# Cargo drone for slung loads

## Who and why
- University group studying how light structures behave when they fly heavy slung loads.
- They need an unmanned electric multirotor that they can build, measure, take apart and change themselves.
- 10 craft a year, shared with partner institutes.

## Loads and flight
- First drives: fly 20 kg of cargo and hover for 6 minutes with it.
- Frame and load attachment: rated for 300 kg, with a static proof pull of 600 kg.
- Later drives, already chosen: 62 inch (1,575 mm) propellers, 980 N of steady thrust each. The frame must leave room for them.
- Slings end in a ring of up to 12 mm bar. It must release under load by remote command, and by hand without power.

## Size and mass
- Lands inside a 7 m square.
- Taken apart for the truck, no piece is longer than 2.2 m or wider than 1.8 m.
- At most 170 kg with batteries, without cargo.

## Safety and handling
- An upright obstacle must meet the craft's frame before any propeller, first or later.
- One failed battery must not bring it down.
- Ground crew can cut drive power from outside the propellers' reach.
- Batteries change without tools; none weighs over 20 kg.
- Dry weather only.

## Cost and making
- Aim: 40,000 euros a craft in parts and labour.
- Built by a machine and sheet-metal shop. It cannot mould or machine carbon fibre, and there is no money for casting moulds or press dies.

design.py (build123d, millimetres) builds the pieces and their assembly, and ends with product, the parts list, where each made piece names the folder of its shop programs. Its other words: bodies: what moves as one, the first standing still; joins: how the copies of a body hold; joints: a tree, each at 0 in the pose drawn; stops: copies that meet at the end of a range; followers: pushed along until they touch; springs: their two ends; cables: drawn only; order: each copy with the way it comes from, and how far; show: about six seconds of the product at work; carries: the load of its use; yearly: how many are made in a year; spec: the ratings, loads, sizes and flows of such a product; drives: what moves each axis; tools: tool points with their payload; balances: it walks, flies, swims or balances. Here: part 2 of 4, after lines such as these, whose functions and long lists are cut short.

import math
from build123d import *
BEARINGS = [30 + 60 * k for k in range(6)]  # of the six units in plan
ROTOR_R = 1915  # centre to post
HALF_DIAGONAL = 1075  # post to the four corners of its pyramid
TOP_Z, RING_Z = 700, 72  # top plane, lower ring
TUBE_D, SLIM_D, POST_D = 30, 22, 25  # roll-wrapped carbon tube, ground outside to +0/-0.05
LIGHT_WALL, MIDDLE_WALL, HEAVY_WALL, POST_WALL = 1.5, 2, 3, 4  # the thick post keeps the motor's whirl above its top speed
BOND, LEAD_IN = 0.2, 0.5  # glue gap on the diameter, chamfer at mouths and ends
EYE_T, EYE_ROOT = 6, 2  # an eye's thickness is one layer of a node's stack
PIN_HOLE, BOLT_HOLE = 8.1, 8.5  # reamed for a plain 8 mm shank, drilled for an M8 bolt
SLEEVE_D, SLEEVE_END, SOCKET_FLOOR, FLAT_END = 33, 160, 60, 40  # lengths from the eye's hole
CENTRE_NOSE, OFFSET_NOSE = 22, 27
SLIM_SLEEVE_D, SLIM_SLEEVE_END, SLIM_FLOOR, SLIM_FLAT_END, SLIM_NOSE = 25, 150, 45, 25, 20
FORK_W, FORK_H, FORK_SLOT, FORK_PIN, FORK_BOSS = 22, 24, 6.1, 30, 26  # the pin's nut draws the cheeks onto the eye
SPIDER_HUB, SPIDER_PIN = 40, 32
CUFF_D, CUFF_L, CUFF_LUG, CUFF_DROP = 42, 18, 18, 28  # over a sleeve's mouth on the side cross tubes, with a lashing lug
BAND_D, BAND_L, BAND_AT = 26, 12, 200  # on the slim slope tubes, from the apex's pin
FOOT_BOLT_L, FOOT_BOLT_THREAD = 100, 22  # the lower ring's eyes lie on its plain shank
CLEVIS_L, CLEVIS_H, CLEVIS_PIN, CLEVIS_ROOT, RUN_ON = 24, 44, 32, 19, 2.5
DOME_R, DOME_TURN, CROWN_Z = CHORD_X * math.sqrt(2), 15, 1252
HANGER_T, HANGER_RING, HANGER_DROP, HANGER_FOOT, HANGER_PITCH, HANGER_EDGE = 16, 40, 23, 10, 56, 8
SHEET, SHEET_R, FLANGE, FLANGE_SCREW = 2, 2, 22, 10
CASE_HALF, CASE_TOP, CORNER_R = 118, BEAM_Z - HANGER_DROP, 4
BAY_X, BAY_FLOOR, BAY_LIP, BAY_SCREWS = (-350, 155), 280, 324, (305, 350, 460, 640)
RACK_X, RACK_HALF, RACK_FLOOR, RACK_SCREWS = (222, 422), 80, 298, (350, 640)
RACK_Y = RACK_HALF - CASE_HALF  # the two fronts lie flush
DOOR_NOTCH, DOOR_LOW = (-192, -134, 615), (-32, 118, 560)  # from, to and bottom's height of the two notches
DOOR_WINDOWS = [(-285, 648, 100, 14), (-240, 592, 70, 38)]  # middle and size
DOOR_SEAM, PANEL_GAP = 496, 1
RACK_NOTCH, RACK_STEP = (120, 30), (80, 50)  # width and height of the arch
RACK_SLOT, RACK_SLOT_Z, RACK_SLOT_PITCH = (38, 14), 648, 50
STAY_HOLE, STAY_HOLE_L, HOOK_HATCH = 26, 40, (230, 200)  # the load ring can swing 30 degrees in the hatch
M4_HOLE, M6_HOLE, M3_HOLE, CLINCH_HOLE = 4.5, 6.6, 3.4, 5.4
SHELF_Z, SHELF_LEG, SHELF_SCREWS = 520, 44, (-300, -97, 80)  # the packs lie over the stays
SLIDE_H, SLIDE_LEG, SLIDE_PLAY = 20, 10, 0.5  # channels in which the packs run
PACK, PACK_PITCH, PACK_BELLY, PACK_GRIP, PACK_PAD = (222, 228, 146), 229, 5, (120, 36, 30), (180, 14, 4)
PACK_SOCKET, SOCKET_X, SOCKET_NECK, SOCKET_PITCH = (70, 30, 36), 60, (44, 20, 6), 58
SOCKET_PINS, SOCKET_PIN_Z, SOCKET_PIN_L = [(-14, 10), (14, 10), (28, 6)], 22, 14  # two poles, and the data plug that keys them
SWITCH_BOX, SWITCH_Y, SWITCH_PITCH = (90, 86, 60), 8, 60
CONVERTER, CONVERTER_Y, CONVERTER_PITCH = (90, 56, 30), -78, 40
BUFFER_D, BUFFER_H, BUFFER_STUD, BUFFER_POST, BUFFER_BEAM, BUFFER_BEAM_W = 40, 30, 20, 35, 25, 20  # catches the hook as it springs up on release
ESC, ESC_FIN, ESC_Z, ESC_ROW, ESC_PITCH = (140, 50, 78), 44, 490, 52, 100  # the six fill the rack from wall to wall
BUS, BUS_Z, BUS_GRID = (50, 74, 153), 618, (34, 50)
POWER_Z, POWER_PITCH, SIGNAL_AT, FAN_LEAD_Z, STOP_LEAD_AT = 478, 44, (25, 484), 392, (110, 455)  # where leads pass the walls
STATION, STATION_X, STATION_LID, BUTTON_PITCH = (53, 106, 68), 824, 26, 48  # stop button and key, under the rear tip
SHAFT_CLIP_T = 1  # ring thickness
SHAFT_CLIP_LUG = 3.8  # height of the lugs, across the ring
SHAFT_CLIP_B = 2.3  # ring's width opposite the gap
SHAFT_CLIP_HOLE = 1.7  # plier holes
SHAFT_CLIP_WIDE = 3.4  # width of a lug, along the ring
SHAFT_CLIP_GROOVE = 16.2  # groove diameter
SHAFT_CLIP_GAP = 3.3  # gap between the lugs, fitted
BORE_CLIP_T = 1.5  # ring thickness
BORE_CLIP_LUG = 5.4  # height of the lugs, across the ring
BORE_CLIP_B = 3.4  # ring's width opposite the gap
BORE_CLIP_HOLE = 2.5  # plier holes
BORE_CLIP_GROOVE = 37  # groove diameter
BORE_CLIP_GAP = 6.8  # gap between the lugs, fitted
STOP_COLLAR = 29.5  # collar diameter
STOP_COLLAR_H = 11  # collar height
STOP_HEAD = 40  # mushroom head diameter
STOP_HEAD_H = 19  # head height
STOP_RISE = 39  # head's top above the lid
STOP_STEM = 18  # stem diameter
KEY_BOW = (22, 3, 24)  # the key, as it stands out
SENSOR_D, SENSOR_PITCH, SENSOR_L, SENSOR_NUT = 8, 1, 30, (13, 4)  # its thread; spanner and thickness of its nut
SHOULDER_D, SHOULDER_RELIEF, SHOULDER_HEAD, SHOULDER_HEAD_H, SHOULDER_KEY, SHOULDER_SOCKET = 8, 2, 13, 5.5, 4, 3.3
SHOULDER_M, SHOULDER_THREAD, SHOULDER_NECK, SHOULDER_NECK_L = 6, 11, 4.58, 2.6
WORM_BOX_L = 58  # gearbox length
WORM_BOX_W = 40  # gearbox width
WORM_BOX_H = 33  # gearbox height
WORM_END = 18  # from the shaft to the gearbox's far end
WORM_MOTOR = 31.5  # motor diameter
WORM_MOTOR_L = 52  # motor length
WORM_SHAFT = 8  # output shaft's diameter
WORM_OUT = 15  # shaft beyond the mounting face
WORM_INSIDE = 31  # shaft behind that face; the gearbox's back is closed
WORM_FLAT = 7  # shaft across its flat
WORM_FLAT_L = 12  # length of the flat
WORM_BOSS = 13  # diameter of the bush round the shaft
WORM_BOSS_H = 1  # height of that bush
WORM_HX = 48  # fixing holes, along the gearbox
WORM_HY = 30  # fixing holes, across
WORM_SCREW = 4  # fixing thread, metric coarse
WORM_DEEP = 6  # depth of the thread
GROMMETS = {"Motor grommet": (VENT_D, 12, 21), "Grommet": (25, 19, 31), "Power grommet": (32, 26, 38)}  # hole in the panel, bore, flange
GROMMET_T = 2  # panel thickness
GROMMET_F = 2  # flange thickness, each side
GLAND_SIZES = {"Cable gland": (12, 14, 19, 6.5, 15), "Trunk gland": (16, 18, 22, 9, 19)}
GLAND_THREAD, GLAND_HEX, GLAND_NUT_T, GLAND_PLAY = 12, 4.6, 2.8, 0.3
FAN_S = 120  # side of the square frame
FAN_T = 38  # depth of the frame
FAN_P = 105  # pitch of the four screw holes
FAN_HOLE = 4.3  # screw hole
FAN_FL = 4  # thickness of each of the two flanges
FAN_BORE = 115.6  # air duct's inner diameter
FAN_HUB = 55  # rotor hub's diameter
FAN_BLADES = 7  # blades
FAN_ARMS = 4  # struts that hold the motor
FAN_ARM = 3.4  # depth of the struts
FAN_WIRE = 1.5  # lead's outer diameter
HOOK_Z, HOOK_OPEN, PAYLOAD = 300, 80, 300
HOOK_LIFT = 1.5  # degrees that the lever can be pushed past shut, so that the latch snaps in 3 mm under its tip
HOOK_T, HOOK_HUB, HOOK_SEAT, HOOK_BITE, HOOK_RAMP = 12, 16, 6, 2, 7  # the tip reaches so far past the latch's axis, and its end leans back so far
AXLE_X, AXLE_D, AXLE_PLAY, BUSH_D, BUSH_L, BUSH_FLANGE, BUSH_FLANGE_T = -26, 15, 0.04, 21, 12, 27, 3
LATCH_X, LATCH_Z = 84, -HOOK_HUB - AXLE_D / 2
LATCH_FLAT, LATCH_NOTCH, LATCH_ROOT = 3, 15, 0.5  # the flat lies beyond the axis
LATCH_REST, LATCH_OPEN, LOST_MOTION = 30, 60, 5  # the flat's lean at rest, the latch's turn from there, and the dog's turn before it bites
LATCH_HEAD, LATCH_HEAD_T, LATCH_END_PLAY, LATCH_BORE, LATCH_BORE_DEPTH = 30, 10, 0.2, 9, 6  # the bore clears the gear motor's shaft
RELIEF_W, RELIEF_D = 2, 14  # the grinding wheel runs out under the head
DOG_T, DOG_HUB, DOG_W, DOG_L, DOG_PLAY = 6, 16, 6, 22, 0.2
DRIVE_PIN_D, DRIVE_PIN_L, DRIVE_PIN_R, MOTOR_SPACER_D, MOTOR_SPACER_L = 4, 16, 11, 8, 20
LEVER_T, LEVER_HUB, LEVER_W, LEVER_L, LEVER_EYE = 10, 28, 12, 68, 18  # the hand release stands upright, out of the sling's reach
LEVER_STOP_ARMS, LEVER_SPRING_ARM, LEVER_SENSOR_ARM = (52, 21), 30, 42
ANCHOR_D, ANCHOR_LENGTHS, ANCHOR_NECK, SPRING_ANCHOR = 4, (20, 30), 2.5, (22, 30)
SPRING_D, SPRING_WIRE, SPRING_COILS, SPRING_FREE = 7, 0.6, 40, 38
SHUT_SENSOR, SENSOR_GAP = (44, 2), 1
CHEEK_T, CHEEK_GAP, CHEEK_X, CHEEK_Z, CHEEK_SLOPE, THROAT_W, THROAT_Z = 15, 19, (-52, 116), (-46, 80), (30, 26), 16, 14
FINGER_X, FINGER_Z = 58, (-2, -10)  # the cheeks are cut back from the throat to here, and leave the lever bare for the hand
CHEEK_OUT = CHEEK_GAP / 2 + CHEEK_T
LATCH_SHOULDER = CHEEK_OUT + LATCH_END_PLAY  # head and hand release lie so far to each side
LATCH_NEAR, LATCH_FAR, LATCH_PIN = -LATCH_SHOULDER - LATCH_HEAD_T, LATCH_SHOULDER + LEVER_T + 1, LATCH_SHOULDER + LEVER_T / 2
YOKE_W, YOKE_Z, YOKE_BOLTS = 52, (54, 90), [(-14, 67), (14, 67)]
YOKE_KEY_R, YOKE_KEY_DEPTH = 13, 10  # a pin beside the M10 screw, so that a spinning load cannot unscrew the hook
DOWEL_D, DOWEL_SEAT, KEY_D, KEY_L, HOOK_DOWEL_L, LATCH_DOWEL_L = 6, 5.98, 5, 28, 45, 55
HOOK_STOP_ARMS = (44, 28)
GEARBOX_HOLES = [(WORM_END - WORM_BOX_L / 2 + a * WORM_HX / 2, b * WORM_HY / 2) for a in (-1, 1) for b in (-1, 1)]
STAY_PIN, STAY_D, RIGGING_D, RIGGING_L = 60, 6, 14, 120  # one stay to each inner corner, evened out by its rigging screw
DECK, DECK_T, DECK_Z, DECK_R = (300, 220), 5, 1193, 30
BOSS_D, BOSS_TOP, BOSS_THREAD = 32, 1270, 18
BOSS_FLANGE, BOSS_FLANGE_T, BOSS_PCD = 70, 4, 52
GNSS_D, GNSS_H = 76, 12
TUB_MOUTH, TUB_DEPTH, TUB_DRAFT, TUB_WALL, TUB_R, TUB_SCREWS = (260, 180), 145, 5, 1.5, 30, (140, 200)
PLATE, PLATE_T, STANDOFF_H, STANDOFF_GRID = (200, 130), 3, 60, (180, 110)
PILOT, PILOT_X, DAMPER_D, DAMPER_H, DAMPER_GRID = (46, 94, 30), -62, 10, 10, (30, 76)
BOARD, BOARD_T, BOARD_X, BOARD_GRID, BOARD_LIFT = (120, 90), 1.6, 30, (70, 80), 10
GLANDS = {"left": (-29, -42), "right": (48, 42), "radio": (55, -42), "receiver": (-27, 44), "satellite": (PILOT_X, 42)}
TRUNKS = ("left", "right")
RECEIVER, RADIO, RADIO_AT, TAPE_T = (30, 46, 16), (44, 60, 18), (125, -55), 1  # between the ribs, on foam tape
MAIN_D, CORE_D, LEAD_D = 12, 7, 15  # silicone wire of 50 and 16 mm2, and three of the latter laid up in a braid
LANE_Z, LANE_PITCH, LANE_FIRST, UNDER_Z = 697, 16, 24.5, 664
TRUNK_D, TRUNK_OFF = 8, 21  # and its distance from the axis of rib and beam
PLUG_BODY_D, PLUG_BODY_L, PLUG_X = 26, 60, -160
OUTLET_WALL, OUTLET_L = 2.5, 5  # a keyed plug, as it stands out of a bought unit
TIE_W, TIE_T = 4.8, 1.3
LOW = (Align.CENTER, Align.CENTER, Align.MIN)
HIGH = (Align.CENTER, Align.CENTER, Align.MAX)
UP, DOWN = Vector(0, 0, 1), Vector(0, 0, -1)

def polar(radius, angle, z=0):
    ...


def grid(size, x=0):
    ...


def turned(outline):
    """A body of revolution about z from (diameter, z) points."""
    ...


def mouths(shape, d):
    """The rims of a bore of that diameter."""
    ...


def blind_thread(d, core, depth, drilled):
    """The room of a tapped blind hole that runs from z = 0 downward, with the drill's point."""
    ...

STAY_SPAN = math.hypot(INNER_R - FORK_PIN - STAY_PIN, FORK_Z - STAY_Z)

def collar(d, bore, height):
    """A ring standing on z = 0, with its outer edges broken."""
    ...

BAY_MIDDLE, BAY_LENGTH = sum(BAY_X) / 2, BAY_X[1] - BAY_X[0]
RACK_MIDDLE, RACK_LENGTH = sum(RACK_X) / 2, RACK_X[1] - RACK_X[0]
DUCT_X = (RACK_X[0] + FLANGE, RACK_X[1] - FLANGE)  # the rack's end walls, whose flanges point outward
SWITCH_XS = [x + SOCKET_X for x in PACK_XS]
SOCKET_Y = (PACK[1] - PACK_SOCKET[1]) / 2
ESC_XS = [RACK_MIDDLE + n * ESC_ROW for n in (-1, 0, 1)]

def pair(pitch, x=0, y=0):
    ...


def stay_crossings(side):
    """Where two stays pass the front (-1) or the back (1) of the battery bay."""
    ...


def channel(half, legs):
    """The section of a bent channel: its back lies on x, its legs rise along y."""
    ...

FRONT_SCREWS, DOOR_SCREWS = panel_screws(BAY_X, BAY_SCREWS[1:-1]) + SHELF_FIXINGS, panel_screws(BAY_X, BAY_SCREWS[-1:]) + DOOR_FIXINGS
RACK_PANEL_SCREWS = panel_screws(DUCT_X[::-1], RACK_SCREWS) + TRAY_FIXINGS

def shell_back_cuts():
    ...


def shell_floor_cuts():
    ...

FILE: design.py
def make_battery_shell():
    """Back, floor and front lip of the battery bay."""
    with BuildPart() as shell:
        with BuildSketch(Plane.YZ.offset(BAY_X[0]).shift_origin((BAY_X[0], 0, BAY_FLOOR))):
            add(channel(CASE_HALF + SHEET, (BAY_LIP - BAY_FLOOR, CASE_TOP - BAY_FLOOR)))
        extrude(amount=BAY_LENGTH)
        extrude(Plane.XY.offset(BAY_FLOOR) * shell_floor_cuts(), amount=SHEET, mode=Mode.SUBTRACT)
        extrude(Plane.XZ * shell_back_cuts(), amount=2 * CASE_HALF, both=True, mode=Mode.SUBTRACT)
    return shell.part


def make_battery_front():
    """Flat, with y upward, like the door and the rack's panels."""
    with BuildPart() as front:
        with BuildSketch() as flat:
            with Locations((BAY_MIDDLE, DOOR_SEAM)):
                Rectangle(BAY_LENGTH, DOOR_SEAM - BAY_LIP - PANEL_GAP, align=(Align.CENTER, Align.MAX))
            for x, z in stay_crossings(-1):
                with Locations((x, DOOR_SEAM)):
                    SlotCenterToCenter(2 * (DOOR_SEAM - z), STAY_HOLE, rotation=90, mode=Mode.SUBTRACT)
            fillet([*flat.vertices().group_by(Axis.Y)[0], *flat.vertices().group_by(Axis.Y)[-1]], CORNER_R)
            with Locations(*FRONT_SCREWS):
                Circle(M4_HOLE / 2, mode=Mode.SUBTRACT)
        extrude(amount=SHEET)
    return front.part


def make_battery_door():
    with BuildPart() as door:
        with BuildSketch() as flat:
            with Locations((BAY_MIDDLE, CASE_TOP)):
                Rectangle(BAY_LENGTH, CASE_TOP - DOOR_SEAM - PANEL_GAP, align=(Align.CENTER, Align.MAX))
            for start, end, z in (DOOR_NOTCH, DOOR_LOW):
                with Locations((start, z)):
                    Rectangle(end - start, CASE_TOP, align=Align.MIN, mode=Mode.SUBTRACT)
            fillet(flat.vertices(), CORNER_R)
            for x, z, width, height in DOOR_WINDOWS:
                with Locations((x, z)):
                    RectangleRounded(width, height, CORNER_R, mode=Mode.SUBTRACT)
            with Locations(*DOOR_SCREWS):
                Circle(M4_HOLE / 2, mode=Mode.SUBTRACT)
        extrude(amount=SHEET)
    return door.part


def make_rack_panel():
    """Front and back are alike; each carries three speed controllers."""
    with BuildPart() as panel:
        with BuildSketch() as flat:
            with Locations((RACK_MIDDLE, RACK_FLOOR)):
                Rectangle(RACK_LENGTH, CASE_TOP - RACK_FLOOR, align=(Align.CENTER, Align.MIN))
                for width, height in (RACK_NOTCH, RACK_STEP):
                    Rectangle(width, 2 * height, mode=Mode.SUBTRACT)
            fillet(flat.vertices(), CORNER_R)
            with Locations((RACK_MIDDLE, RACK_SLOT_Z)):
                with GridLocations(RACK_SLOT_PITCH, 0, 3, 1):
                    RectangleRounded(*RACK_SLOT, CORNER_R, mode=Mode.SUBTRACT)
            with Locations(*RACK_PANEL_SCREWS, *[(x, z) for x in ESC_XS for z, _ in pair(ESC_PITCH, ESC_Z)]):
                Circle(M4_HOLE / 2, mode=Mode.SUBTRACT)
        extrude(amount=SHEET)
    return panel.part


def make_pack_pad():
    """On the door, which presses each pack home on its socket."""
    with BuildPart() as pad:
        with BuildSketch():
            RectangleRounded(*PACK_PAD[:2], CORNER_R)
        extrude(amount=PACK_PAD[2])
    return pad.part


def socket_pins(play):
    """They point to the front from the face of a pack's socket, whose seat is z = 0."""
    with BuildPart() as pins:
        for x, d in SOCKET_PINS:
            with Locations(Pos(x, -PACK_SOCKET[1] / 2, SOCKET_PIN_Z) * Rot(90, 0, 0)):
                Cylinder((d + play) / 2, SOCKET_PIN_L + play, align=LOW)
    return pins.part


def make_battery_pack():
    """A cartridge on two runners; the shelf is z = 0."""
    runner, (length, depth, height) = SLIDE_LEG - SHEET, PACK
    with BuildPart() as pack:
        with Locations((0, 0, SHEET)):
            Box(*PACK, align=LOW)
            fillet(pack.edges().filter_by(Axis.Z), 5)
            chamfer(pack.edges().group_by(Axis.Z)[-1], 2)
            Box(length - 2 * runner, depth, PACK_BELLY, align=LOW, mode=Mode.SUBTRACT)
        with Locations(*[(x, 0, SLIDE_H - SHEET / 2) for x, _ in pair(length)]):
            Box(2 * (runner + SLIDE_PLAY), depth, SHEET + 2 * SLIDE_PLAY, mode=Mode.SUBTRACT)  # for the slides' upper legs
        with Locations((SOCKET_X, SOCKET_Y, 0)):
            Box(PACK_SOCKET[0] + 2, PACK_SOCKET[1], PACK_SOCKET[2] + 1, align=LOW, mode=Mode.SUBTRACT)
            add(socket_pins(0.2), mode=Mode.SUBTRACT)
        with Locations((0, -depth / 2, height / 2)):
            Box(PACK_GRIP[0], PACK_GRIP[1], 2 * PACK_GRIP[2], align=(Align.CENTER, Align.MIN, Align.CENTER), mode=Mode.SUBTRACT)
            Box(PACK_GRIP[0], PACK_GRIP[1] / 3, PACK_GRIP[2] / 2, align=(Align.CENTER, Align.MIN, Align.MIN))  # handle
    return pack.part


def make_pack_socket():
    with BuildPart() as socket:
        add(cased_unit(PACK_SOCKET, pair(SOCKET_PITCH)))
        Box(*SOCKET_NECK, align=HIGH)
        add(socket_pins(0))
    return socket.part


# The keyed plugs on each bought unit: place, the way they point, and their cable. The units hang upside down, with y to the front.
PLUS_X, MINUS_X, PLUS_Y, MINUS_Y = Vector(1, 0, 0), Vector(-1, 0, 0), Vector(0, 1, 0), Vector(0, -1, 0)
HUNG_Z = SHELF_Z - SHEET
PAIR_GAP = MAIN_D + 0.5
SIGNAL_Y, SIGNAL_Z = SWITCH_Y - SIGNAL_AT[0], HUNG_Z - SIGNAL_AT[1]
SWITCH_OUTLETS = {
    **{f"in {n}": ((x, -SWITCH_BOX[1] / 2, 43), MINUS_Y, MAIN_D) for n, (x, _) in enumerate(SOCKET_PINS[:2])},
    **{f"out {n}": ((SWITCH_BOX[0] / 2, y, HUNG_Z - POWER_Z), PLUS_X, MAIN_D) for n, (y, _) in enumerate(pair(PAIR_GAP, SWITCH_Y - RACK_Y - POWER_PITCH / 2))},
    **{f"converter {n}": ((x, SWITCH_BOX[1] / 2, CONVERTER[2] / 3), PLUS_Y, 4) for n, (x, _) in enumerate(pair(30))},
    **{f"hook {n}": ((x, -30, SWITCH_BOX[2]), UP, 3) for n, x in enumerate((-20, -3, 17, 33))},
    "pack": ((0, -SWITCH_BOX[1] / 2, 20), MINUS_Y, 4),
    "stop": ((STOP_LEAD_AT[0] - SWITCH_XS[1], -SWITCH_BOX[1] / 2, 52), MINUS_Y, TRUNK_D),
    "left": ((-SWITCH_BOX[0] / 2, SIGNAL_Y, SIGNAL_Z - 3), MINUS_X, TRUNK_D),
    "right": ((SWITCH_BOX[0] / 2, SIGNAL_Y, SIGNAL_Z - 3), PLUS_X, TRUNK_D),
    "bus": ((SWITCH_BOX[0] / 2, SIGNAL_Y - 2.5, SIGNAL_Z + 4.5), PLUS_X, 4),
    "fan": ((SWITCH_BOX[0] / 2, SIGNAL_Y + 3, SIGNAL_Z + 4.5), PLUS_X, 3),
}
CONVERTER_OUTLETS = {f"converter {n}": ((x, -CONVERTER[1] / 2, CONVERTER[2] / 3), MINUS_Y, 4) for n, (x, _) in enumerate(pair(30))}
# A controller and the fuse block stand on end, with x upward.
ESC_BODY = (ESC[2] - ESC_FIN) / 2 - 2
ESC_OUTLETS = {
    "motor": ((ESC[0] / 2, 0, ESC_BODY), PLUS_X, LEAD_D),
    **{f"in {n}": ((ESC[0] / 2, y, ESC_BODY), PLUS_X, CORE_D) for n, (y, _) in enumerate(pair(32))},
    **{f"bus {n}": ((-ESC[0] / 2, y, ESC_BODY), MINUS_X, 4) for n, (y, _) in enumerate(pair(24))},
}
BUS_OUTLETS = {
    **{f"in {lane} {n}": ((0, y, BUS[2] - 2 * OUTLET_L), UP, MAIN_D) for lane, (middle, _) in enumerate(pair(POWER_PITCH)) for n, (y, _) in enumerate(pair(PAIR_GAP, middle))},
    **{f"out {side} {x} {y}": ((0, side * BUS[1] / 2, DUCT_X[1] - x - y), PLUS_Y * side, CORE_D) for side in (-1, 1) for x in ESC_XS for y, _ in pair(32)},
}


def cased_unit(size, holes, fins=0, fin_depth=0, outlets=None):
    """A bought box that stands on z = 0 with M4 holes in its underside, fins along x, and its plugs."""
    with BuildPart() as case:
        Box(*size, align=LOW)
        fillet(case.edges().filter_by(Axis.Z), 3)
        if fins:
            with Locations((0, 0, size[2])):
                with GridLocations(0, size[1] / fins, 1, fins - 1):
                    Box(size[0], 0.7 * size[1] / fins, fin_depth, align=HIGH, mode=Mode.SUBTRACT)
        if holes:
            with Locations(*holes):
                Cylinder(2, 10, align=LOW, mode=Mode.SUBTRACT)
        for point, out, d in (outlets or {}).values():
            with Locations(Plane(point, z_dir=out)):
                Cylinder(d / 2 + OUTLET_WALL, 2 * OUTLET_L)
    return case.part


def make_speed_controller():
    return cased_unit(ESC, pair(ESC_PITCH), 10, ESC_FIN, ESC_OUTLETS)


def make_main_switch():
    return cased_unit(SWITCH_BOX, pair(SWITCH_PITCH), outlets=SWITCH_OUTLETS)


def make_converter():
    return cased_unit(CONVERTER, pair(CONVERTER_PITCH), 8, CONVERTER[2] / 3, CONVERTER_OUTLETS)


def make_fuse_block():
    """Each pack's pair of leads enters a mouth in its end."""
    with BuildPart() as block:
        add(cased_unit(BUS, grid(BUS_GRID), outlets=BUS_OUTLETS))
        with BuildSketch(Plane.XY.offset(BUS[2])):
            with Locations(*[(0, y) for y, _ in pair(POWER_PITCH)]):
                SlotCenterToCenter(PAIR_GAP, PAIR_GAP, rotation=90)
        extrude(amount=-OUTLET_L, mode=Mode.SUBTRACT)
    return block.part


def make_buffer():
    with BuildPart() as buffer:
        Cylinder(BUFFER_D / 2, BUFFER_H, align=HIGH)
        fillet(buffer.edges().group_by(Axis.Z)[0], 2)
        Cylinder(4, BUFFER_STUD, align=LOW)
    return buffer.part


# ================================================================ cargo hook; flat pieces have y upward and the axles along z
# The load hangs on a lever whose tip rests on the round of a notched shaft, the latch. The gear motor's dog, or the hand release, turns
# the latch until the tip drops through the notch, and a spring turns it back. Pushed up, the tip's ramp turns it aside and it snaps in.
AXLE, LATCH = Vector(AXLE_X, 0), Vector(LATCH_X, LATCH_Z)
GEARBOX_SCREWS = [LATCH + Vector(y, -x) for x, y in GEARBOX_HOLES]  # the motor points up
GEARBOX_Z = -CHEEK_OUT - MOTOR_SPACER_L
HOOK_STOPS = [
    AXLE + polar(HOOK_STOP_ARMS[0], HOOK_LIFT) + polar(HOOK_SEAT + DOWEL_D / 2, HOOK_LIFT + 90),
    AXLE + polar(HOOK_STOP_ARMS[1], -HOOK_OPEN) + polar(HOOK_HUB + DOWEL_D / 2, -HOOK_OPEN - 90),
]
LATCH_STOPS = [LATCH + polar(arm, angle) + polar((DOWEL_D + LEVER_W) / 2, angle + side * 90) for arm, angle, side in zip(LEVER_STOP_ARMS, (90, 90 - LATCH_OPEN), (1, -1))]
SENSORS = [Vector(SHUT_SENSOR), LATCH + Vector(0, LEVER_SENSOR_ARM)]  # see the load lever shut, and the latch home
ANCHORS = [Vector(SPRING_ANCHOR), LATCH + Vector(0, LEVER_SPRING_ARM)]
SPRING_L = (ANCHORS[1] - ANCHORS[0]).length - ANCHOR_D
DOG_STOP = GEARBOX_SCREWS[2] - LATCH  # at rest the dog lies against this spacer
DOG_REST = math.degrees(math.atan2(DOG_STOP.Y, DOG_STOP.X) - math.asin((MOTOR_SPACER_D + DOG_W) / 2 / DOG_STOP.length))
DRIVE_PIN = polar(DRIVE_PIN_R, LATCH_REST + DOG_REST - LOST_MOTION - math.degrees(math.asin((DOG_W + DRIVE_PIN_D) / 2 / DRIVE_PIN_R)))


def make_hook():
    tip = LATCH_X + HOOK_BITE
    with BuildPart() as hook:
        with BuildSketch() as flat:
            with Locations(AXLE):
                Circle(HOOK_HUB)
            Polygon((AXLE_X, -HOOK_HUB), (tip, -HOOK_HUB), (tip - HOOK_RAMP, HOOK_SEAT), (AXLE_X, HOOK_SEAT), align=None)
            fillet([v for v in flat.vertices() if v.Y > -HOOK_HUB + 1 and v.X > AXLE_X], 3)
            with Locations(AXLE):
                Circle(AXLE_D / 2, mode=Mode.SUBTRACT)
        extrude(amount=HOOK_T / 2, both=True)
        with Locations(Pos(AXLE) * Rot(90, 0, 0)):
            Cylinder(KEY_D / 2, 4 * HOOK_HUB, mode=Mode.SUBTRACT)  # spring pin
    return hook.part


def journal(start, end):
    d = AXLE_D - AXLE_PLAY
    return [(d - 2 * LEAD_IN, start), (d, start + LEAD_IN), (d, end - LEAD_IN), (d - 2 * LEAD_IN, end)]


def make_hook_axle():
    with BuildPart() as axle:
        add(turned([(0, -CHEEK_OUT), *journal(-CHEEK_OUT, CHEEK_OUT), (0, CHEEK_OUT)]))
        Cylinder(KEY_D / 2, 2 * AXLE_D, rotation=(90, 0, 0), mode=Mode.SUBTRACT)
    return axle.part


def make_latch_shaft():
    """What the notch leaves lies on +y."""
    floor, d = LATCH_NEAR + LATCH_BORE_DEPTH, AXLE_D - AXLE_PLAY
    head = [(0, floor), (LATCH_BORE, floor), (LATCH_BORE, LATCH_NEAR), (LATCH_HEAD, LATCH_NEAR), (LATCH_HEAD, -LATCH_SHOULDER), (d, -LATCH_SHOULDER)]
    with BuildPart() as latch:
        add(turned([*head, *journal(-LATCH_SHOULDER, LATCH_FAR)[2:], (0, LATCH_FAR)]))
        with BuildSketch(Plane.XZ):
            with Locations(((RELIEF_D + AXLE_D + 2) / 2, RELIEF_W / 2 - LATCH_SHOULDER)):
                SlotOverall(AXLE_D + 2, RELIEF_W)
        revolve(axis=Axis.Z, mode=Mode.SUBTRACT)
        with BuildSketch(Plane.YZ):
            with Locations((LATCH_FLAT, 0)):
                RectangleRounded(AXLE_D, LATCH_NOTCH, LATCH_ROOT, align=(Align.MAX, Align.CENTER))
        extrude(amount=AXLE_D, both=True, mode=Mode.SUBTRACT)
        with Locations(DRIVE_PIN):
            Hole(DRIVE_PIN_D / 2)
        with Locations(Pos(0, 0, LATCH_PIN) * Rot(0, 0, LATCH_REST) * Rot(0, 90, 0)):
            Cylinder(KEY_D / 2, 2 * AXLE_D, mode=Mode.SUBTRACT)  # spring pin through the hand release
    return latch.part


def make_drive_dog():
    """A finger along x, on the flat of the gear motor's shaft."""
    with BuildPart() as dog:
        with BuildSketch() as flat:
            Circle(DOG_HUB / 2)
            with Locations((DOG_L / 2, 0)):
                RectangleRounded(DOG_L, DOG_W, 2)
            fillet(flat.vertices().filter_by_position(Axis.X, 1, DOG_HUB / 2), 1)
        extrude(amount=DOG_T)
        with BuildSketch():
            Circle((WORM_SHAFT + DOG_PLAY) / 2)
            with Locations((WORM_FLAT - (WORM_SHAFT - DOG_PLAY) / 2, 0)):
                Rectangle(WORM_SHAFT, WORM_SHAFT, align=(Align.MIN, Align.CENTER), mode=Mode.SUBTRACT)
        extrude(amount=DOG_T, mode=Mode.SUBTRACT)
    return dog.part


def make_hand_release():
    with BuildPart() as lever:
        with BuildSketch() as flat:
            Circle(LEVER_HUB / 2)
            Rectangle(LEVER_W, LEVER_L, align=(Align.CENTER, Align.MIN))
            with Locations((0, LEVER_L)):
                Circle(LEVER_EYE / 2)
            fillet([v for v in flat.vertices() if abs(abs(v.X) - LEVER_W / 2) < 0.01], 3)
            Circle(AXLE_D / 2, mode=Mode.SUBTRACT)
            with Locations((0, LEVER_SPRING_ARM)):
                Circle(ANCHOR_D / 2, mode=Mode.SUBTRACT)
            with Locations((0, LEVER_L)):
                Circle(BOLT_HOLE / 2, mode=Mode.SUBTRACT)  # for a pull cord
        extrude(amount=LEVER_T / 2, both=True)
        Cylinder(KEY_D / 2, 2 * LEVER_HUB, rotation=(0, 90, 0), mode=Mode.SUBTRACT)
    return lever.part


def make_latch_spring():
    """It pulls, and is hooked into the neck of a grooved pin at each end."""
    with BuildPart() as spring:
        Cylinder(SPRING_D / 2, SPRING_L, align=LOW)
        Hole(SPRING_D / 2 - SPRING_WIRE)
    return spring.part


# places and diameter; the bushes' and the dowels' seats are reamed, the sensors' tapped
CHEEK_HOLES = [([AXLE, LATCH], BUSH_D), (HOOK_STOPS + LATCH_STOPS, DOWEL_SEAT), ([Vector(bolt) for bolt in YOKE_BOLTS], BOLT_HOLE), (GEARBOX_SCREWS, M4_HOLE), (ANCHORS[:1], ANCHOR_D), (SENSORS, SENSOR_D)]


def make_hook_cheek():
    (left, right), (bottom, top), throat = CHEEK_X, CHEEK_Z, THROAT_W / 2
    under = [(left, bottom), (-throat, bottom), (-throat, FINGER_Z[0]), (throat, FINGER_Z[0]), (FINGER_X, FINGER_Z[1]), (FINGER_X, bottom), (right, bottom)]
    with BuildPart() as cheek:
        with BuildSketch() as flat:
            Polygon(*under, (right, CHEEK_SLOPE[1]), (CHEEK_SLOPE[0], top), (-CHEEK_SLOPE[0], top), (left, CHEEK_SLOPE[1]), align=None)
            with Locations((0, bottom)):
                SlotCenterToCenter(2 * (THROAT_Z - bottom), THROAT_W, rotation=90, mode=Mode.SUBTRACT)  # shuts the load ring in
            fillet([v for v in flat.vertices() if not THROAT_Z - 1 < v.Y < THROAT_Z + throat + 1], 8)
            for places, d in CHEEK_HOLES:
                with Locations(*places):
                    Circle(d / 2, mode=Mode.SUBTRACT)
        extrude(amount=CHEEK_T)
    return cheek.part


def make_hook_yoke():
    with BuildPart() as yoke:
        with BuildSketch():
            with Locations((0, sum(YOKE_Z) / 2)):
                RectangleRounded(YOKE_W, YOKE_Z[1] - YOKE_Z[0], 3)
            with Locations(*YOKE_BOLTS):
                Circle(BOLT_HOLE / 2, mode=Mode.SUBTRACT)
        extrude(amount=CHEEK_GAP / 2, both=True)
        Cylinder(5, 2 * YOKE_Z[1], rotation=(90, 0, 0), mode=Mode.SUBTRACT)  # M10
        with Locations(Pos(YOKE_KEY_R, YOKE_Z[1]) * Rot(90, 0, 0)):
            Cylinder(KEY_D / 2, YOKE_KEY_DEPTH + 1, align=LOW, mode=Mode.SUBTRACT)
    return yoke.part


def make_hook_bush():
    return turned([(AXLE_D, -BUSH_L), (BUSH_D - 0.8, -BUSH_L), (BUSH_D, 0.4 - BUSH_L), (BUSH_D, 0), (BUSH_FLANGE, 0), (BUSH_FLANGE, BUSH_FLANGE_T), (AXLE_D, BUSH_FLANGE_T)])


def make_proximity_switch():
    """Its face is z = 0, and its lead leaves at the other end."""
    return turned([(0, 0), (SENSOR_D - 1, 0), (SENSOR_D, 0.5), (SENSOR_D, SENSOR_L - 1), (SENSOR_D - 2, SENSOR_L), (0, SENSOR_L)])


def make_spring_anchor(length):
    """Grooved pin with a neck, DIN 1469; its top is z = 0."""
    neck = [(ANCHOR_D, -ANCHOR_NECK - 0.5), (0.7 * ANCHOR_D, -ANCHOR_NECK - 0.5), (0.7 * ANCHOR_D, 0.5 - ANCHOR_NECK), (ANCHOR_D, 0.5 - ANCHOR_NECK)]
    return turned([(0, -length), (ANCHOR_D - 1, -length), (ANCHOR_D, 1 - length), *neck, (ANCHOR_D, 0), (0, 0)])


def make_stay():
    """Wire strand along x with a swaged eye at each end, and a rigging screw at the +x end."""
    with BuildPart() as stay:
        Cylinder(STAY_D / 2, STAY_SPAN - 60, rotation=(0, 90, 0))
        with PolarLocations(STAY_SPAN / 2, 2):
            Cylinder(10, EYE_T)
            with Locations((-14, 0, 0)):
                Box(28, 12, EYE_T)
            with Locations((-52, 0, 0)):
                Cylinder(5.5, 52, rotation=(0, 90, 0))
            Hole(PIN_HOLE / 2)
        with Locations((STAY_SPAN / 2 - RIGGING_L, 0, 0)):
            Cylinder(RIGGING_D / 2, RIGGING_L, rotation=(0, 90, 0))
    return stay.part


# ================================================================ avionics
BOSS_SHOULDER, BOSS_H = CROWN_Z - FORK_H / 2 - DECK_Z - DECK_T, BOSS_TOP - DECK_Z - DECK_T
BOSS_SCREWS = [(p.X, p.Y) for p in (polar(BOSS_PCD / 2, a) for a in range(45, 360, 90))]
BOSS_OUTLINE = [(BOSS_FLANGE, 0), (BOSS_FLANGE, BOSS_FLANGE_T), (BOSS_D + 4, BOSS_FLANGE_T), (BOSS_D, BOSS_FLANGE_T + 2), (BOSS_D, BOSS_SHOULDER), (POST_D, BOSS_SHOULDER), (POST_D, BOSS_H - LEAD_IN), (POST_D - 1, BOSS_H)]


def make_crown_boss():
    with BuildPart() as boss:
        add(turned([(0, 0), *BOSS_OUTLINE, (0, BOSS_H)]))
        with Locations((0, 0, BOSS_H)):
            add(blind_thread(8, 6.8, BOSS_THREAD, BOSS_THREAD + 2 * RUN_ON), mode=Mode.SUBTRACT)  # M8 for the satellite receiver
        with Locations(*BOSS_SCREWS):
            Hole(M4_HOLE / 2)
    return boss.part


def gland_of(name):
    return "Trunk gland" if name in TRUNKS else "Cable gland"


def make_avionics_deck():
    with BuildPart() as deck:
        with BuildSketch():
            RectangleRounded(*DECK, DECK_R)
            with Locations(*BOSS_SCREWS, *grid(STANDOFF_GRID), *grid(TUB_SCREWS)):
                Circle(M4_HOLE / 2, mode=Mode.SUBTRACT)
            for name, place in GLANDS.items():
                with Locations(place):
                    Circle((GLAND_SIZES[gland_of(name)][0] + GLAND_PLAY) / 2, mode=Mode.SUBTRACT)
        extrude(amount=DECK_T)
    return deck.part


def make_avionics_plate():
    with BuildPart() as plate:
        with BuildSketch():
            RectangleRounded(*PLATE, 8)
            with Locations(*grid(STANDOFF_GRID), *grid(DAMPER_GRID, PILOT_X)):
                Circle(M4_HOLE / 2, mode=Mode.SUBTRACT)
            with Locations(*grid(BOARD_GRID, BOARD_X)):
                Circle(M3_HOLE / 2, mode=Mode.SUBTRACT)
            with Locations((BOARD_X, 0)):
                RectangleRounded(BOARD_GRID[0] - 20, BOARD_GRID[1] - 20, 8, mode=Mode.SUBTRACT)
        extrude(amount=-PLATE_T)
    return plate.part


def tub_form(skin):
    """The tub upside down, as it lies on its tool, and so much larger all round."""
    inset = TUB_DEPTH * math.tan(math.radians(TUB_DRAFT))
    with BuildPart() as form:
        for z, less in ((skin, -skin), (TUB_DEPTH + skin, inset - skin)):
            with BuildSketch(Plane.XY.offset(z)):
                RectangleRounded(TUB_MOUTH[0] - 2 * less, TUB_MOUTH[1] - 2 * less, TUB_R + inset - less)
        loft(ruled=True)
        fillet(form.edges().group_by(Axis.Z)[-1], TUB_R / 2 + skin)
    return form.part


def make_avionics_tub():
    with BuildPart() as tub:
        with BuildSketch():
            RectangleRounded(*DECK, DECK_R)
            with Locations(*grid(TUB_SCREWS)):
                Circle(M4_HOLE / 2, mode=Mode.SUBTRACT)
        extrude(amount=TUB_WALL)
        add(tub_form(TUB_WALL))
        add(tub_form(0), mode=Mode.SUBTRACT)
        Hole(M4_HOLE / 2)  # drain, and vent for the barometers
    return tub.part


def make_hub_board():
    with BuildPart() as board:
        with BuildSketch():
            Rectangle(*BOARD)
            with Locations(*grid(BOARD_GRID)):
                Circle(3.2 / 2, mode=Mode.SUBTRACT)
        extrude(amount=BOARD_T)
    return board.part


def make_flight_controller():
    with BuildPart() as pilot:
        add(cased_unit((PILOT[0], PILOT[1], PILOT[2] - 14), grid(DAMPER_GRID)))
        with Locations((0, 0, PILOT[2] - 14)):
            Box(38, 38, 14, align=LOW)  # the heated sensor cube
    return pilot.part


def make_damper():
    with BuildPart() as damper:
        Cylinder(DAMPER_D / 2, DAMPER_H, align=LOW)
        with Locations((0, 0, -10)):
            Cylinder(2, DAMPER_H + 18, align=LOW)
    return damper.part


def make_satellite_receiver():
    with BuildPart() as puck:
        Cylinder(GNSS_D / 2, GNSS_H, align=LOW)
        chamfer(puck.edges().group_by(Axis.Z)[-1], 5)
        Cylinder(4, 14, align=HIGH)
    return puck.part


def taped_unit(size, fins=0):
    with BuildPart() as unit:
        Box(size[0] - 6, size[1] - 6, TAPE_T, align=LOW)
        with Locations((0, 0, TAPE_T)):
            add(cased_unit(size, [], fins, size[2] / 3))
    return unit.part


def make_radio_receiver():
    return taped_unit(RECEIVER)


def make_data_radio():
    return taped_unit(RADIO, 8)


def make_beam_plug():
    """The tube's end is z = 0."""
    bore = TUBE_D - 2 * HEAVY_WALL  # the thin ribs are sold wider than this, and are drawn as the tube squeezes them
    ribs = [point for z in (-2, -5, -8) for point in ((bore - 2, z), (bore, z), (bore, z - 0.8), (bore - 2, z - 1.5))]
    with BuildPart() as plug:
        add(turned([(0, 4), (TUBE_D, 4), (TUBE_D, 0), (bore - 2, 0), *ribs, (bore - 2, -10), (bore - 5, -10), (bore - 5, 0), (0, 0)]))
        fillet(plug.edges().group_by(Axis.Z)[-1], 1.5)
    return plug.part


def make_motor_plug():
    """A mated three-pole plug and socket, along z."""
    half = PLUG_BODY_L / 2
    with BuildPart() as plug:
        add(turned([(0, -half), (LEAD_D + 2, -half), (PLUG_BODY_D, 8 - half), (PLUG_BODY_D, half - 8), (LEAD_D + 2, half), (0, half)]))
    return plug.part


def cable_tie(first, second, apart):
    """A tie drawn round two diameters that lie so far apart along x; the first is at the origin."""
    normal = math.degrees(math.acos((first - second) / 2 / apart))
    with BuildPart() as tie:
        with BuildSketch():
            for more, mode in ((TIE_T, Mode.ADD), (0, Mode.SUBTRACT)):
                big, small, there = first / 2 + more, second / 2 + more, Vector(apart, 0)
                with BuildLine():
                    ThreePointArc(polar(big, normal), (-big, 0), polar(big, -normal))
                    Line(polar(big, -normal), there + polar(small, -normal))
                    ThreePointArc(there + polar(small, -normal), (apart + small, 0), there + polar(small, normal))
                    Line(there + polar(small, normal), polar(big, normal))
                make_face(mode=mode)
            with Locations((-first / 2 - 0.5, 0)):
                Rectangle(5, 7, align=(Align.MAX, Align.CENTER))
        extrude(amount=TIE_W / 2, both=True)
    return tie.part


PLUG_OFF = (SLEEVE_D + PLUG_BODY_D) / 2


def make_lead_tie():
    return cable_tie(TUBE_D, LEAD_D + 0.4, LANE_FIRST)


def make_trunk_tie():
    return cable_tie(TUBE_D, TRUNK_D + 0.4, TRUNK_OFF)


STAY_TIE_OFF = (STAY_D + TRUNK_D + 1) / 2


def make_beam_tie():
    return cable_tie(TUBE_D, TRUNK_D + 0.4, TRUNK_OFF + 6)


def make_stay_tie():
    return cable_tie(STAY_D, TRUNK_D + 0.4, STAY_TIE_OFF)


def make_ring_tie():
    return cable_tie(TUBE_D, LEAD_D + 2, LANE_FIRST + 2 * LANE_PITCH + 0.5)


def make_plug_tie():
    return cable_tie(SLEEVE_D, PLUG_BODY_D, PLUG_OFF)

# ================================================================ bought units
def make_shaft_circlip():
    inner = SHAFT_CLIP_GROOVE / 2  # it sits on the groove's floor
    across = SHAFT_CLIP_GAP / 2 + SHAFT_CLIP_WIDE / 2  # from the middle to a plier hole
    with BuildPart() as ring:
        with BuildSketch() as flat:
            with Locations((0, 0.2 * SHAFT_CLIP_B)):
                Circle(inner + 0.8 * SHAFT_CLIP_B)  # off centre: the ring thins towards its lugs
            with Locations((-across, -0.6 * inner), (across, -0.6 * inner)):
                Rectangle(SHAFT_CLIP_WIDE, inner + SHAFT_CLIP_LUG, align=(Align.CENTER, Align.MAX))
            Circle(inner + SHAFT_CLIP_LUG, mode=Mode.INTERSECT)
            Circle(inner, mode=Mode.SUBTRACT)
            Rectangle(SHAFT_CLIP_GAP, inner + 2 * SHAFT_CLIP_LUG, align=(Align.CENTER, Align.MAX), mode=Mode.SUBTRACT)
            fillet(flat.vertices(), 0.15 * SHAFT_CLIP_B)
            down = math.sqrt((inner + SHAFT_CLIP_LUG - SHAFT_CLIP_HOLE) ** 2 - across**2)
            with Locations((-across, -down), (across, -down)):
                Circle(SHAFT_CLIP_HOLE / 2, mode=Mode.SUBTRACT)  # for the pliers
        extrude(amount=SHAFT_CLIP_T)
    return ring.part


def make_bore_circlip():
    outer = BORE_CLIP_GROOVE / 2  # it presses on the groove's floor
    reach, across = outer - BORE_CLIP_LUG + BORE_CLIP_HOLE, BORE_CLIP_GAP / 2 + BORE_CLIP_HOLE  # a plier hole from the middle of the ring, and of the gap
    turn = math.asin(across / reach)
    with BuildPart() as ring:
        with BuildSketch() as flat:
            Circle(outer + BORE_CLIP_B)
            with Locations((0, -0.2 * BORE_CLIP_B)):
                Circle(outer - 0.8 * BORE_CLIP_B, mode=Mode.SUBTRACT)  # off centre: the ring thins towards its lugs
            with Locations(Location((0, 0, 0), (0, 0, math.degrees(turn)))):
                with Locations((-BORE_CLIP_GAP / 4, -outer)):
                    Rectangle(2 * BORE_CLIP_HOLE + BORE_CLIP_GAP / 2, 2 * BORE_CLIP_LUG)
            mirror(about=Plane.YZ)
            Circle(outer, mode=Mode.INTERSECT)
            Rectangle(BORE_CLIP_GAP, 2 * outer, align=(Align.CENTER, Align.MAX), mode=Mode.SUBTRACT)
            fillet(flat.vertices(), 0.2 * BORE_CLIP_B)
            with Locations(*[(side * across, -reach * math.cos(turn)) for side in (-1, 1)]):
                Circle(BORE_CLIP_HOLE / 2, mode=Mode.SUBTRACT)  # for the pliers
        extrude(amount=BORE_CLIP_T)
    return ring.part


BUTTONS = [Pos(STATION[0] / 2, y, -STATION[2] / 2) * Rot(0, 90, 0) for y, _ in pair(BUTTON_PITCH)]  # stop button, key switch


def make_stop_station():
    """It hangs from z = 0, with its lid toward +x."""
    depth, width, height = STATION
    with BuildPart() as box:
        Box(*STATION, align=HIGH)
        fillet(box.edges().filter_by(Axis.X), 6)
        with BuildSketch(Plane.YZ.offset(depth / 2 - STATION_LID)):  # the lid's seam
            with Locations((0, -height / 2)):
                RectangleRounded(width, height, 6)
                RectangleRounded(width - 1, height - 1, 5.5, mode=Mode.SUBTRACT)
        extrude(amount=0.6, mode=Mode.SUBTRACT)
        with Locations(*[Pos(depth / 2, y, z - height / 2) * Rot(0, 90, 0) for y, z in grid((width - 14, height - 14))]):
            Cylinder(3.5, 3, align=HIGH, mode=Mode.SUBTRACT)  # the lid's sunk screws
        with Locations(*[(-depth / 4, y) for y, _ in pair(HANGER_PITCH)]):
            Cylinder(3, 12, align=HIGH, mode=Mode.SUBTRACT)  # M6 inserts
        with Locations(*BUTTONS):
            Cylinder(STOP_COLLAR / 2, STOP_COLLAR_H, align=LOW)
        with Locations(BUTTONS[1] * Pos(0, 0, STOP_COLLAR_H)):
            Box(*KEY_BOW, align=LOW)
        with Locations(Pos(-depth / 2, 0, -height / 2) * Rot(0, -90, 0)):
            add(hexagon(*GLAND_SIZES["Trunk gland"][1:3]))
    return box.part


def make_stop_button_head():
    with BuildPart() as head:
        with Locations((0, 0, STOP_RISE - STOP_HEAD_H / 2)):
            Cylinder(STOP_HEAD / 2, STOP_HEAD_H)
        fillet(head.edges().group_by(Axis.Z)[-1], 0.5 * STOP_HEAD_H)
        fillet(head.edges().group_by(Axis.Z)[0], 1.5)
        with Locations((0, 0, STOP_COLLAR_H)):
            Cylinder(STOP_STEM / 2, STOP_RISE - STOP_COLLAR_H - 2, align=LOW)
        with BuildSketch(Plane.XY.offset(STOP_RISE)):  # arrows that show the way to turn
            for a in (0, 120, 240):
                SlotArc(CenterArc((0, 0), 0.19 * STOP_HEAD, a, 60), 0.035 * STOP_HEAD)
                with Locations(Pos(polar(0.19 * STOP_HEAD, a)) * Rot(0, 0, a + 30)):
                    RegularPolygon(0.07 * STOP_HEAD, 3)
        extrude(amount=-0.7, mode=Mode.SUBTRACT)
    return head.part


def make_hook_gearbox():
    mid = WORM_END - WORM_BOX_L / 2
    with BuildPart() as gearbox:
        with Locations((mid, 0, -WORM_BOX_H / 2)):
            Box(WORM_BOX_L, WORM_BOX_W, WORM_BOX_H)
        fillet(gearbox.edges().filter_by(Axis.Z), 3)
        with BuildSketch(Plane.XY.offset(-2)):
            with Locations((mid, 0)):
                RectangleRounded(WORM_BOX_L, WORM_BOX_W, 3)
                RectangleRounded(WORM_BOX_L - 0.8, WORM_BOX_W - 0.8, 2.6, mode=Mode.SUBTRACT)
        extrude(amount=-0.4, mode=Mode.SUBTRACT)  # the joint under the cover plate
        with Locations((0, 0, WORM_BOSS_H / 2)):
            Cylinder(WORM_BOSS / 2, WORM_BOSS_H)
        with Locations((0, 0, -WORM_INSIDE)):
            Cylinder(WORM_SHAFT / 2 + 0.05, WORM_BOX_H, align=LOW, mode=Mode.SUBTRACT)
        with Locations(*[(mid + x * WORM_HX / 2, y * WORM_HY / 2, -WORM_DEEP / 2) for x in (-1, 1) for y in (-1, 1)]):
            Cylinder(WORM_SCREW / 2, WORM_DEEP, mode=Mode.SUBTRACT)
    return gearbox.part


def make_hook_motor():
    back = WORM_END - WORM_BOX_L - WORM_MOTOR_L
    with BuildPart() as motor:
        with Locations(Location((back + WORM_MOTOR_L / 2, 0, -WORM_BOX_H / 2), (0, 90, 0))):
            Cylinder(WORM_MOTOR / 2, WORM_MOTOR_L)
        fillet(motor.faces().sort_by(Axis.X)[0].edges(), 1.5)
        with Locations(Location((back - 1.2, 0, -WORM_BOX_H / 2), (0, 90, 0))):
            Cylinder(WORM_MOTOR * 0.2, 2.4)  # the rear bearing
    return motor.part


def make_hook_motor_tags():
    back = WORM_END - WORM_BOX_L - WORM_MOTOR_L
    with BuildPart() as tags:
        with Locations((back - 4, WORM_MOTOR * 0.33, -WORM_BOX_H / 2), (back - 4, -WORM_MOTOR * 0.33, -WORM_BOX_H / 2)):
            Box(8, 0.5, 2.8)
            Cylinder(0.6, 3, rotation=(90, 0, 0), mode=Mode.SUBTRACT)
    return tags.part


def make_hook_motor_shaft():
    with BuildPart() as shaft:
        with Locations((0, 0, -WORM_INSIDE)):
            Cylinder(WORM_SHAFT / 2, WORM_OUT + WORM_INSIDE, align=LOW)
        chamfer(shaft.edges().filter_by(GeomType.CIRCLE), 0.4)
        with Locations((WORM_FLAT, 0, WORM_OUT - WORM_FLAT_L / 2)):
            Box(WORM_SHAFT, WORM_SHAFT, WORM_FLAT_L, mode=Mode.SUBTRACT)
    return shaft.part


def make_grommet(name):
    hole, bore, flange = GROMMETS[name]
    with BuildPart() as grommet:
        with Locations((0, 0, GROMMET_F / 2), (0, 0, -GROMMET_T - GROMMET_F / 2)):
            Cylinder(flange / 2, GROMMET_F)
        fillet(grommet.edges(), 0.4 * GROMMET_F)
        Cylinder(hole / 2, GROMMET_T, align=HIGH)  # the groove that the panel sits in
        Hole(bore / 2)
        fillet(mouths(grommet, bore), 0.2 * GROMMET_F)
    return grommet.part


def make_gland(name):
    """Body and dome nut, tightened; the panel's outer face is z = 0."""
    d, flats, height, bore, _ = GLAND_SIZES[name]
    with BuildPart() as gland:
        Cylinder(flats / 2 - 0.3, height, align=LOW)
        fillet(gland.edges().group_by(Axis.Z)[-1], 2.5)
        with Locations((0, 0, 0), (0, 0, GLAND_HEX + 2)):
            add(hexagon(flats, GLAND_HEX))
        Cylinder(d / 2, GLAND_THREAD, align=HIGH)
        Hole(bore / 2)
    return gland.part


def make_gland_nut(name):
    d, *_, flats = GLAND_SIZES[name]
    return hexagon(flats, GLAND_NUT_T, d)


def make_fan_frame():
    with BuildPart() as frame:
        with BuildSketch(Plane.XY, Plane.XY.offset(FAN_T - FAN_FL)):
            RectangleRounded(FAN_S, FAN_S, (FAN_S - FAN_P) * 0.42)
        extrude(amount=FAN_FL)
        with Locations((0, 0, FAN_T / 2)):
            Cylinder(FAN_S / 2 - 0.2, FAN_T)
            Cylinder(FAN_BORE / 2, FAN_T, mode=Mode.SUBTRACT)
        with Locations((0, 0, FAN_ARM / 2)):
            Cylinder(FAN_HUB / 2, FAN_ARM)  # motor's base, with the circuit board inside
        reach = (FAN_BORE + 1 - FAN_HUB) / 2 + 1
        for k in range(FAN_ARMS):
            with Locations(Location((0, 0, 0), (0, 0, 360 / FAN_ARMS * k - 90)) * Location((FAN_HUB / 2 - 1 + reach / 2, 0, FAN_ARM / 2))):
                Box(reach, 2 * FAN_WIRE + 1.4, FAN_ARM)
        with Locations(*[(x, y, FAN_T / 2) for x in (-FAN_P / 2, FAN_P / 2) for y in (-FAN_P / 2, FAN_P / 2)]):
            Cylinder(FAN_HOLE / 2, FAN_T, mode=Mode.SUBTRACT)
        with Locations((0, -FAN_HUB / 2 + 1 - FAN_S / 2, FAN_WIRE / 2)):
            Box(2 * FAN_WIRE + 0.1, FAN_S, FAN_WIRE + 0.1, mode=Mode.SUBTRACT)  # the leads' channel, out through the flange
    return frame.part


def make_fan_rotor():
    low, high = FAN_ARM + 0.4, FAN_T - 0.5
    tall, tip = high - low - 0.8, FAN_BORE / 2 - 0.012 * FAN_S - 0.1
    with BuildPart() as blade:
        for r, lean in ((FAN_HUB / 2 - 0.6, 48), (tip + 2, 28)):
            c, s = math.cos(math.radians(lean)), math.sin(math.radians(lean))
            half = tall / s / 2 * 0.94
            with BuildSketch(Plane((r, 0, (low + high) / 2), (0, c, s), (1, 0, 0))):
                with BuildLine():
                    ThreePointArc((-half, 0), (0, half * 0.14 + 0.5 + FAN_S / 150), (half, 0))
                    ThreePointArc((half, 0), (0, half * 0.14), (-half, 0))
                make_face()
        loft()
        with Locations((0, 0, (low + high) / 2)):
            Cylinder(tip, high - low, mode=Mode.INTERSECT)
    with BuildPart() as rotor:
        with Locations((0, 0, (low + high) / 2)):
            Cylinder(FAN_HUB / 2, high - low)
        fillet(rotor.edges().group_by(Axis.Z)[-1], FAN_HUB * 0.04)
        for k in range(FAN_BLADES):
            add(blade.part.rotate(Axis.Z, 360 / FAN_BLADES * k))
    return rotor.part


def make_motor_spacer():
    return collar(MOTOR_SPACER_D, 4.2, MOTOR_SPACER_L)


def make_standoff(d, flats, length, depth):
    with BuildPart() as standoff:
        Cylinder(0.59 * flats, length, align=LOW)
        chamfer(standoff.edges().filter_by(GeomType.CIRCLE), 0.08 * flats)  # turned ends, which cut the hexagon's corners
        with BuildSketch():
            RegularPolygon(flats / 2, 6, major_radius=False, rotation=30)
        extrude(amount=length, mode=Mode.INTERSECT)
        with Locations((0, 0, 0), (0, 0, length - depth)):
            Cylinder(d / 2, depth, align=LOW, mode=Mode.SUBTRACT)
    return standoff.part


# ================================================================ standard parts
CAP_HEADS = {3: (5.5, 2.5), 4: (7, 3), 6: (10, 5), 8: (13, 6), 10: (16, 8)}  # ISO 4762: head, key
BUTTON_HEADS = {4: (7.6, 2.2, 2.5), 8: (14, 4.4, 5)}  # ISO 7380: head, height, key
LOCK_NUTS = {4: (7, 3.2, 5), 8: (13, 6.8, 9.2)}  # ISO 10511: flats, hexagon, height


def screw(d, length, head, height, key):
    """head: its (diameter, z) outline from the seat upward."""
    with BuildPart() as part:
        add(turned([(0, -length), (0.85 * d, -length), (d, 0.075 * d - length), (d, 0), *head, (0, height)]))
        with BuildSketch(Plane.XY.offset(height)):
            RegularPolygon(key / 2, 6, major_radius=False)
        extrude(amount=-0.55 * max(height, d / 2), mode=Mode.SUBTRACT)
    return part.part


def make_cap_screw(d, length):
    head, key = CAP_HEADS[d]
    return screw(d, length, [(head, 0), (head, 0.9 * d), (head - 0.2 * d, d)], d, key)


def make_button_screw(d, length):
    head, height, key = BUTTON_HEADS[d]
    return screw(d, length, [(head, 0), (head, 0.15 * height), (0.85 * head, 0.55 * height), (0.5 * head, height)], height, key)


def hexagon(flats, height, bore=0):
    with BuildPart() as part:
        with BuildSketch():
            RegularPolygon(flats / 2, 6, major_radius=False)
            if bore:
                Circle(bore / 2, mode=Mode.SUBTRACT)
        extrude(amount=height)
    return part.part


def make_hexagon_bolt():
    with BuildPart() as bolt:
        add(hexagon(13, 5.3))
        add(turned([(0, -FOOT_BOLT_L), (6.8, -FOOT_BOLT_L), (8, 0.6 - FOOT_BOLT_L), (8, 0), (0, 0)]))
    return bolt.part


def make_shoulder_screw(length):
    """The ground shoulder is so long, and ends on z = 0."""
    with BuildPart() as part:
        with Locations((0, 0, length)):
            Cylinder(SHOULDER_HEAD / 2, SHOULDER_HEAD_H, align=LOW)
        chamfer(part.edges().group_by(Axis.Z)[-1], 0.04 * SHOULDER_HEAD)
        with BuildSketch(Plane.XY.offset(length + SHOULDER_HEAD_H)):
            RegularPolygon(SHOULDER_KEY / 2, 6, major_radius=False)
        extrude(amount=-SHOULDER_SOCKET, mode=Mode.SUBTRACT)
        Cylinder(0.47 * SHOULDER_D, length, align=LOW)
        Cylinder(SHOULDER_D / 2, length - SHOULDER_RELIEF, align=LOW)
        chamfer(part.edges().group_by(Axis.Z)[0], 0.03 * SHOULDER_D)
        Cylinder(SHOULDER_NECK / 2, SHOULDER_NECK_L, align=HIGH)
        with Locations((0, 0, -SHOULDER_NECK_L)):
            Cylinder(SHOULDER_M / 2, SHOULDER_THREAD - SHOULDER_NECK_L, align=HIGH)
        chamfer(part.edges().group_by(Axis.Z)[0], 0.6)
    return part.part


FLANGE_NUT = (10, 7.3, 14.2, 1.1)  # DIN 6927 M6: flats, height, flange and its edge
THUMB_SCREW = (16, 9.5, 3.5, 8, 10)  # DIN 464 M4: head, its height and disc, collar, length
EYE_NUT = (36, 20, 8.5)  # DIN 582 M8: ring, its bore and the collar, collar's height


def make_flange_nut():
    flats, height, flange, edge = FLANGE_NUT
    with BuildPart() as nut:
        add(hexagon(flats, height, SHOULDER_M))
        add(turned([(SHOULDER_M, 0), (flange, 0), (flange, edge), (flats - 1, 2 * edge), (SHOULDER_M, 2 * edge)]))
    return nut.part


def make_thumb_screw():
    head, height, disc, neck, length = THUMB_SCREW
    return turned([(0, -length), (3.2, -length), (4, 0.4 - length), (4, 0), (neck, 0), (neck, height - disc), (head, height - disc), (head, height), (0, height)])


def make_eye_nut():
    ring, bore, seat = EYE_NUT
    with BuildPart() as nut:
        Cylinder(bore / 2, seat, align=LOW)
        with Locations((0, 0, ring / 2 + 1)):
            Torus((ring + bore) / 4, (ring - bore) / 4 - 0.2, rotation=(90, 0, 0))
        Cylinder(4, bore, align=LOW, mode=Mode.SUBTRACT)
    return nut.part


def make_lock_nut(d):
    flats, body, height = LOCK_NUTS[d]
    with BuildPart() as nut:
        add(hexagon(flats, body, d))
        add(turned([(d, body), (0.94 * flats, body), (0.8 * flats, height), (d, height)]))
    return nut.part


def make_clinch_nut():
    return turned([(4, -0.9), (CLINCH_HOLE, -0.9), (CLINCH_HOLE, 0), (7.9, 0), (7.9, 2), (4, 2)])


def make_dowel(length):
    return turned([(0, 0), (DOWEL_D - 1.2, 0), (DOWEL_D, 0.6), (DOWEL_D, length - 0.6), (DOWEL_D - 1.2, length), (0, length)])


def make_spring_pin(d, length):
    with BuildPart() as pin:
        add(turned([(0.6 * d, 0), (0.8 * d, 0), (d, -1), (d, 1 - length), (0.8 * d, -length), (0.6 * d, -length)]))
        Box(0.6, d, length, align=(Align.CENTER, Align.MAX, Align.MAX), mode=Mode.SUBTRACT)
    return pin.part


# ================================================================ where each copy goes, what joins it, and in what order
PLACES, JOINS, JOINTS, DRIVES, CABLES, BODIES = {}, [], [], [], [], {"frame": []}
CASE = Rot(0, 0, DOME_TURN)  # x along the beam
RACK = CASE * Pos(0, RACK_Y, 0)
UNITS = [Rot(0, 0, a) * Pos(ROTOR_R, 0, 0) for a in BEARINGS]  # x outward from each post


def put(piece, place, body=None):
    PLACES.setdefault(piece, []).append(place)
    copy = f"{piece}-{len(PLACES[piece])}"
    if body:
        BODIES.setdefault(body, []).append(copy)
    return copy


def at(place, *point):
    return (place * Pos(*point)).position


def way(place, *direction):
    return (at(place, *direction) - place.position).normalized()


def facing(origin, z, x=None):
    return Location(Plane(origin, x_dir=x, z_dir=z))


def step(copies, source=UP, travel=40, *then):
    """Copies come from 'source'; 'then' are the further moves of their way out."""
    move = {"path": [list(source * travel), *map(list, then)]} if then else {"from": list(source), "travel": travel}
    return {"put": [copies] if isinstance(copies, str) else list(copies), **move}


def group(name, first, *steps):
    return {"group": name, "steps": [{"put": [first]}, *steps]}


def joined(copy, other, how):
    JOINS.append([copy, other, how])
    return copy


def bolted(piece, head, out, grip=None):
    """The steps that put a screw in against 'out', with a lock nut if a grip is given."""
    steps = [step(put(piece, facing(head, out)), out, int(piece.rpartition("x")[2]) + 2)]
    if grip:
        steps.append(step(put("Lock nut M8", facing(head - out * grip, -out)), -out, 32 if grip > 50 else 15))
    return steps


def shouldered(length, head, out, grip, *then):
    """A shoulder screw against 'out', and its flange nut; among other tubes they are first brought into line."""
    reach = length + SHOULDER_THREAD + 2
    return [step(put(f"Shoulder screw 8x{length}", facing(head - out * length, out)), out, 70 if then else reach, *then), step(put("Flange nut M6", facing(head - out * grip, -out)), -out, 40 if then else 12, *then)]


def pinned(node_place, radius, side=1, *then):
    """The pin through the fork that lies on +x of a node."""
    return shouldered(FORK_W - 2, at(node_place, radius, side * FORK_W / 2, 0), way(node_place, 0, side, 0), FORK_W, *then)


def socketed(piece, tube_copy, pin, along, hole):
    return step(joined(put(piece, facing(pin, hole, along)), tube_copy, "glue"), -along, SLEEVE_END - SLIM_FLOOR)


def strut(piece, eye_piece, a, b, hole_a, hole_b, *way_in, band=False, cuff=False, hanger=False):
    """A tube with an eye bonded on each end, made aside and then laid in; an offset eye lies toward its hole's direction."""
    along = (b - a).normalized()
    copy = put(piece, facing((a + b) / 2, hole_a, along))
    name = copy.lower().replace(" tube", " strut")
    steps = [step(joined(put("Slope band", facing(a + along * BAND_AT, along)), copy, "glue"), -along, BAND_AT)] if band else []
    if hanger:
        place = facing(a + along * (STOP_HANGER_X - SPIDER_PIN), along, UP.cross(along))
        steps.append(step(joined(put("Case hanger", place), copy, "glue"), along, HALF_DIAGONAL - STOP_HANGER_X))
    steps += [socketed(eye_piece, copy, a, along, hole_a), socketed(eye_piece, copy, b, -along, hole_b)]
    if cuff:
        place = facing(a + along * (SLEEVE_END - CUFF_L), along, UP.cross(along))
        steps.append(step(joined(put("Tube cuff", place), steps[0]["put"][0], "glue"), -along, SLEEVE_END + CENTRE_NOSE))
    return [group(name, copy, *steps), step("@" + name, *way_in)]


def corner(k, arm, z=TOP_Z):
    """A corner of unit k: arm 0 is its tip, 2 its inner corner."""
    return at(UNITS[k % 6] * Rot(0, 0, 90 * arm), HALF_DIAGONAL, 0, z)
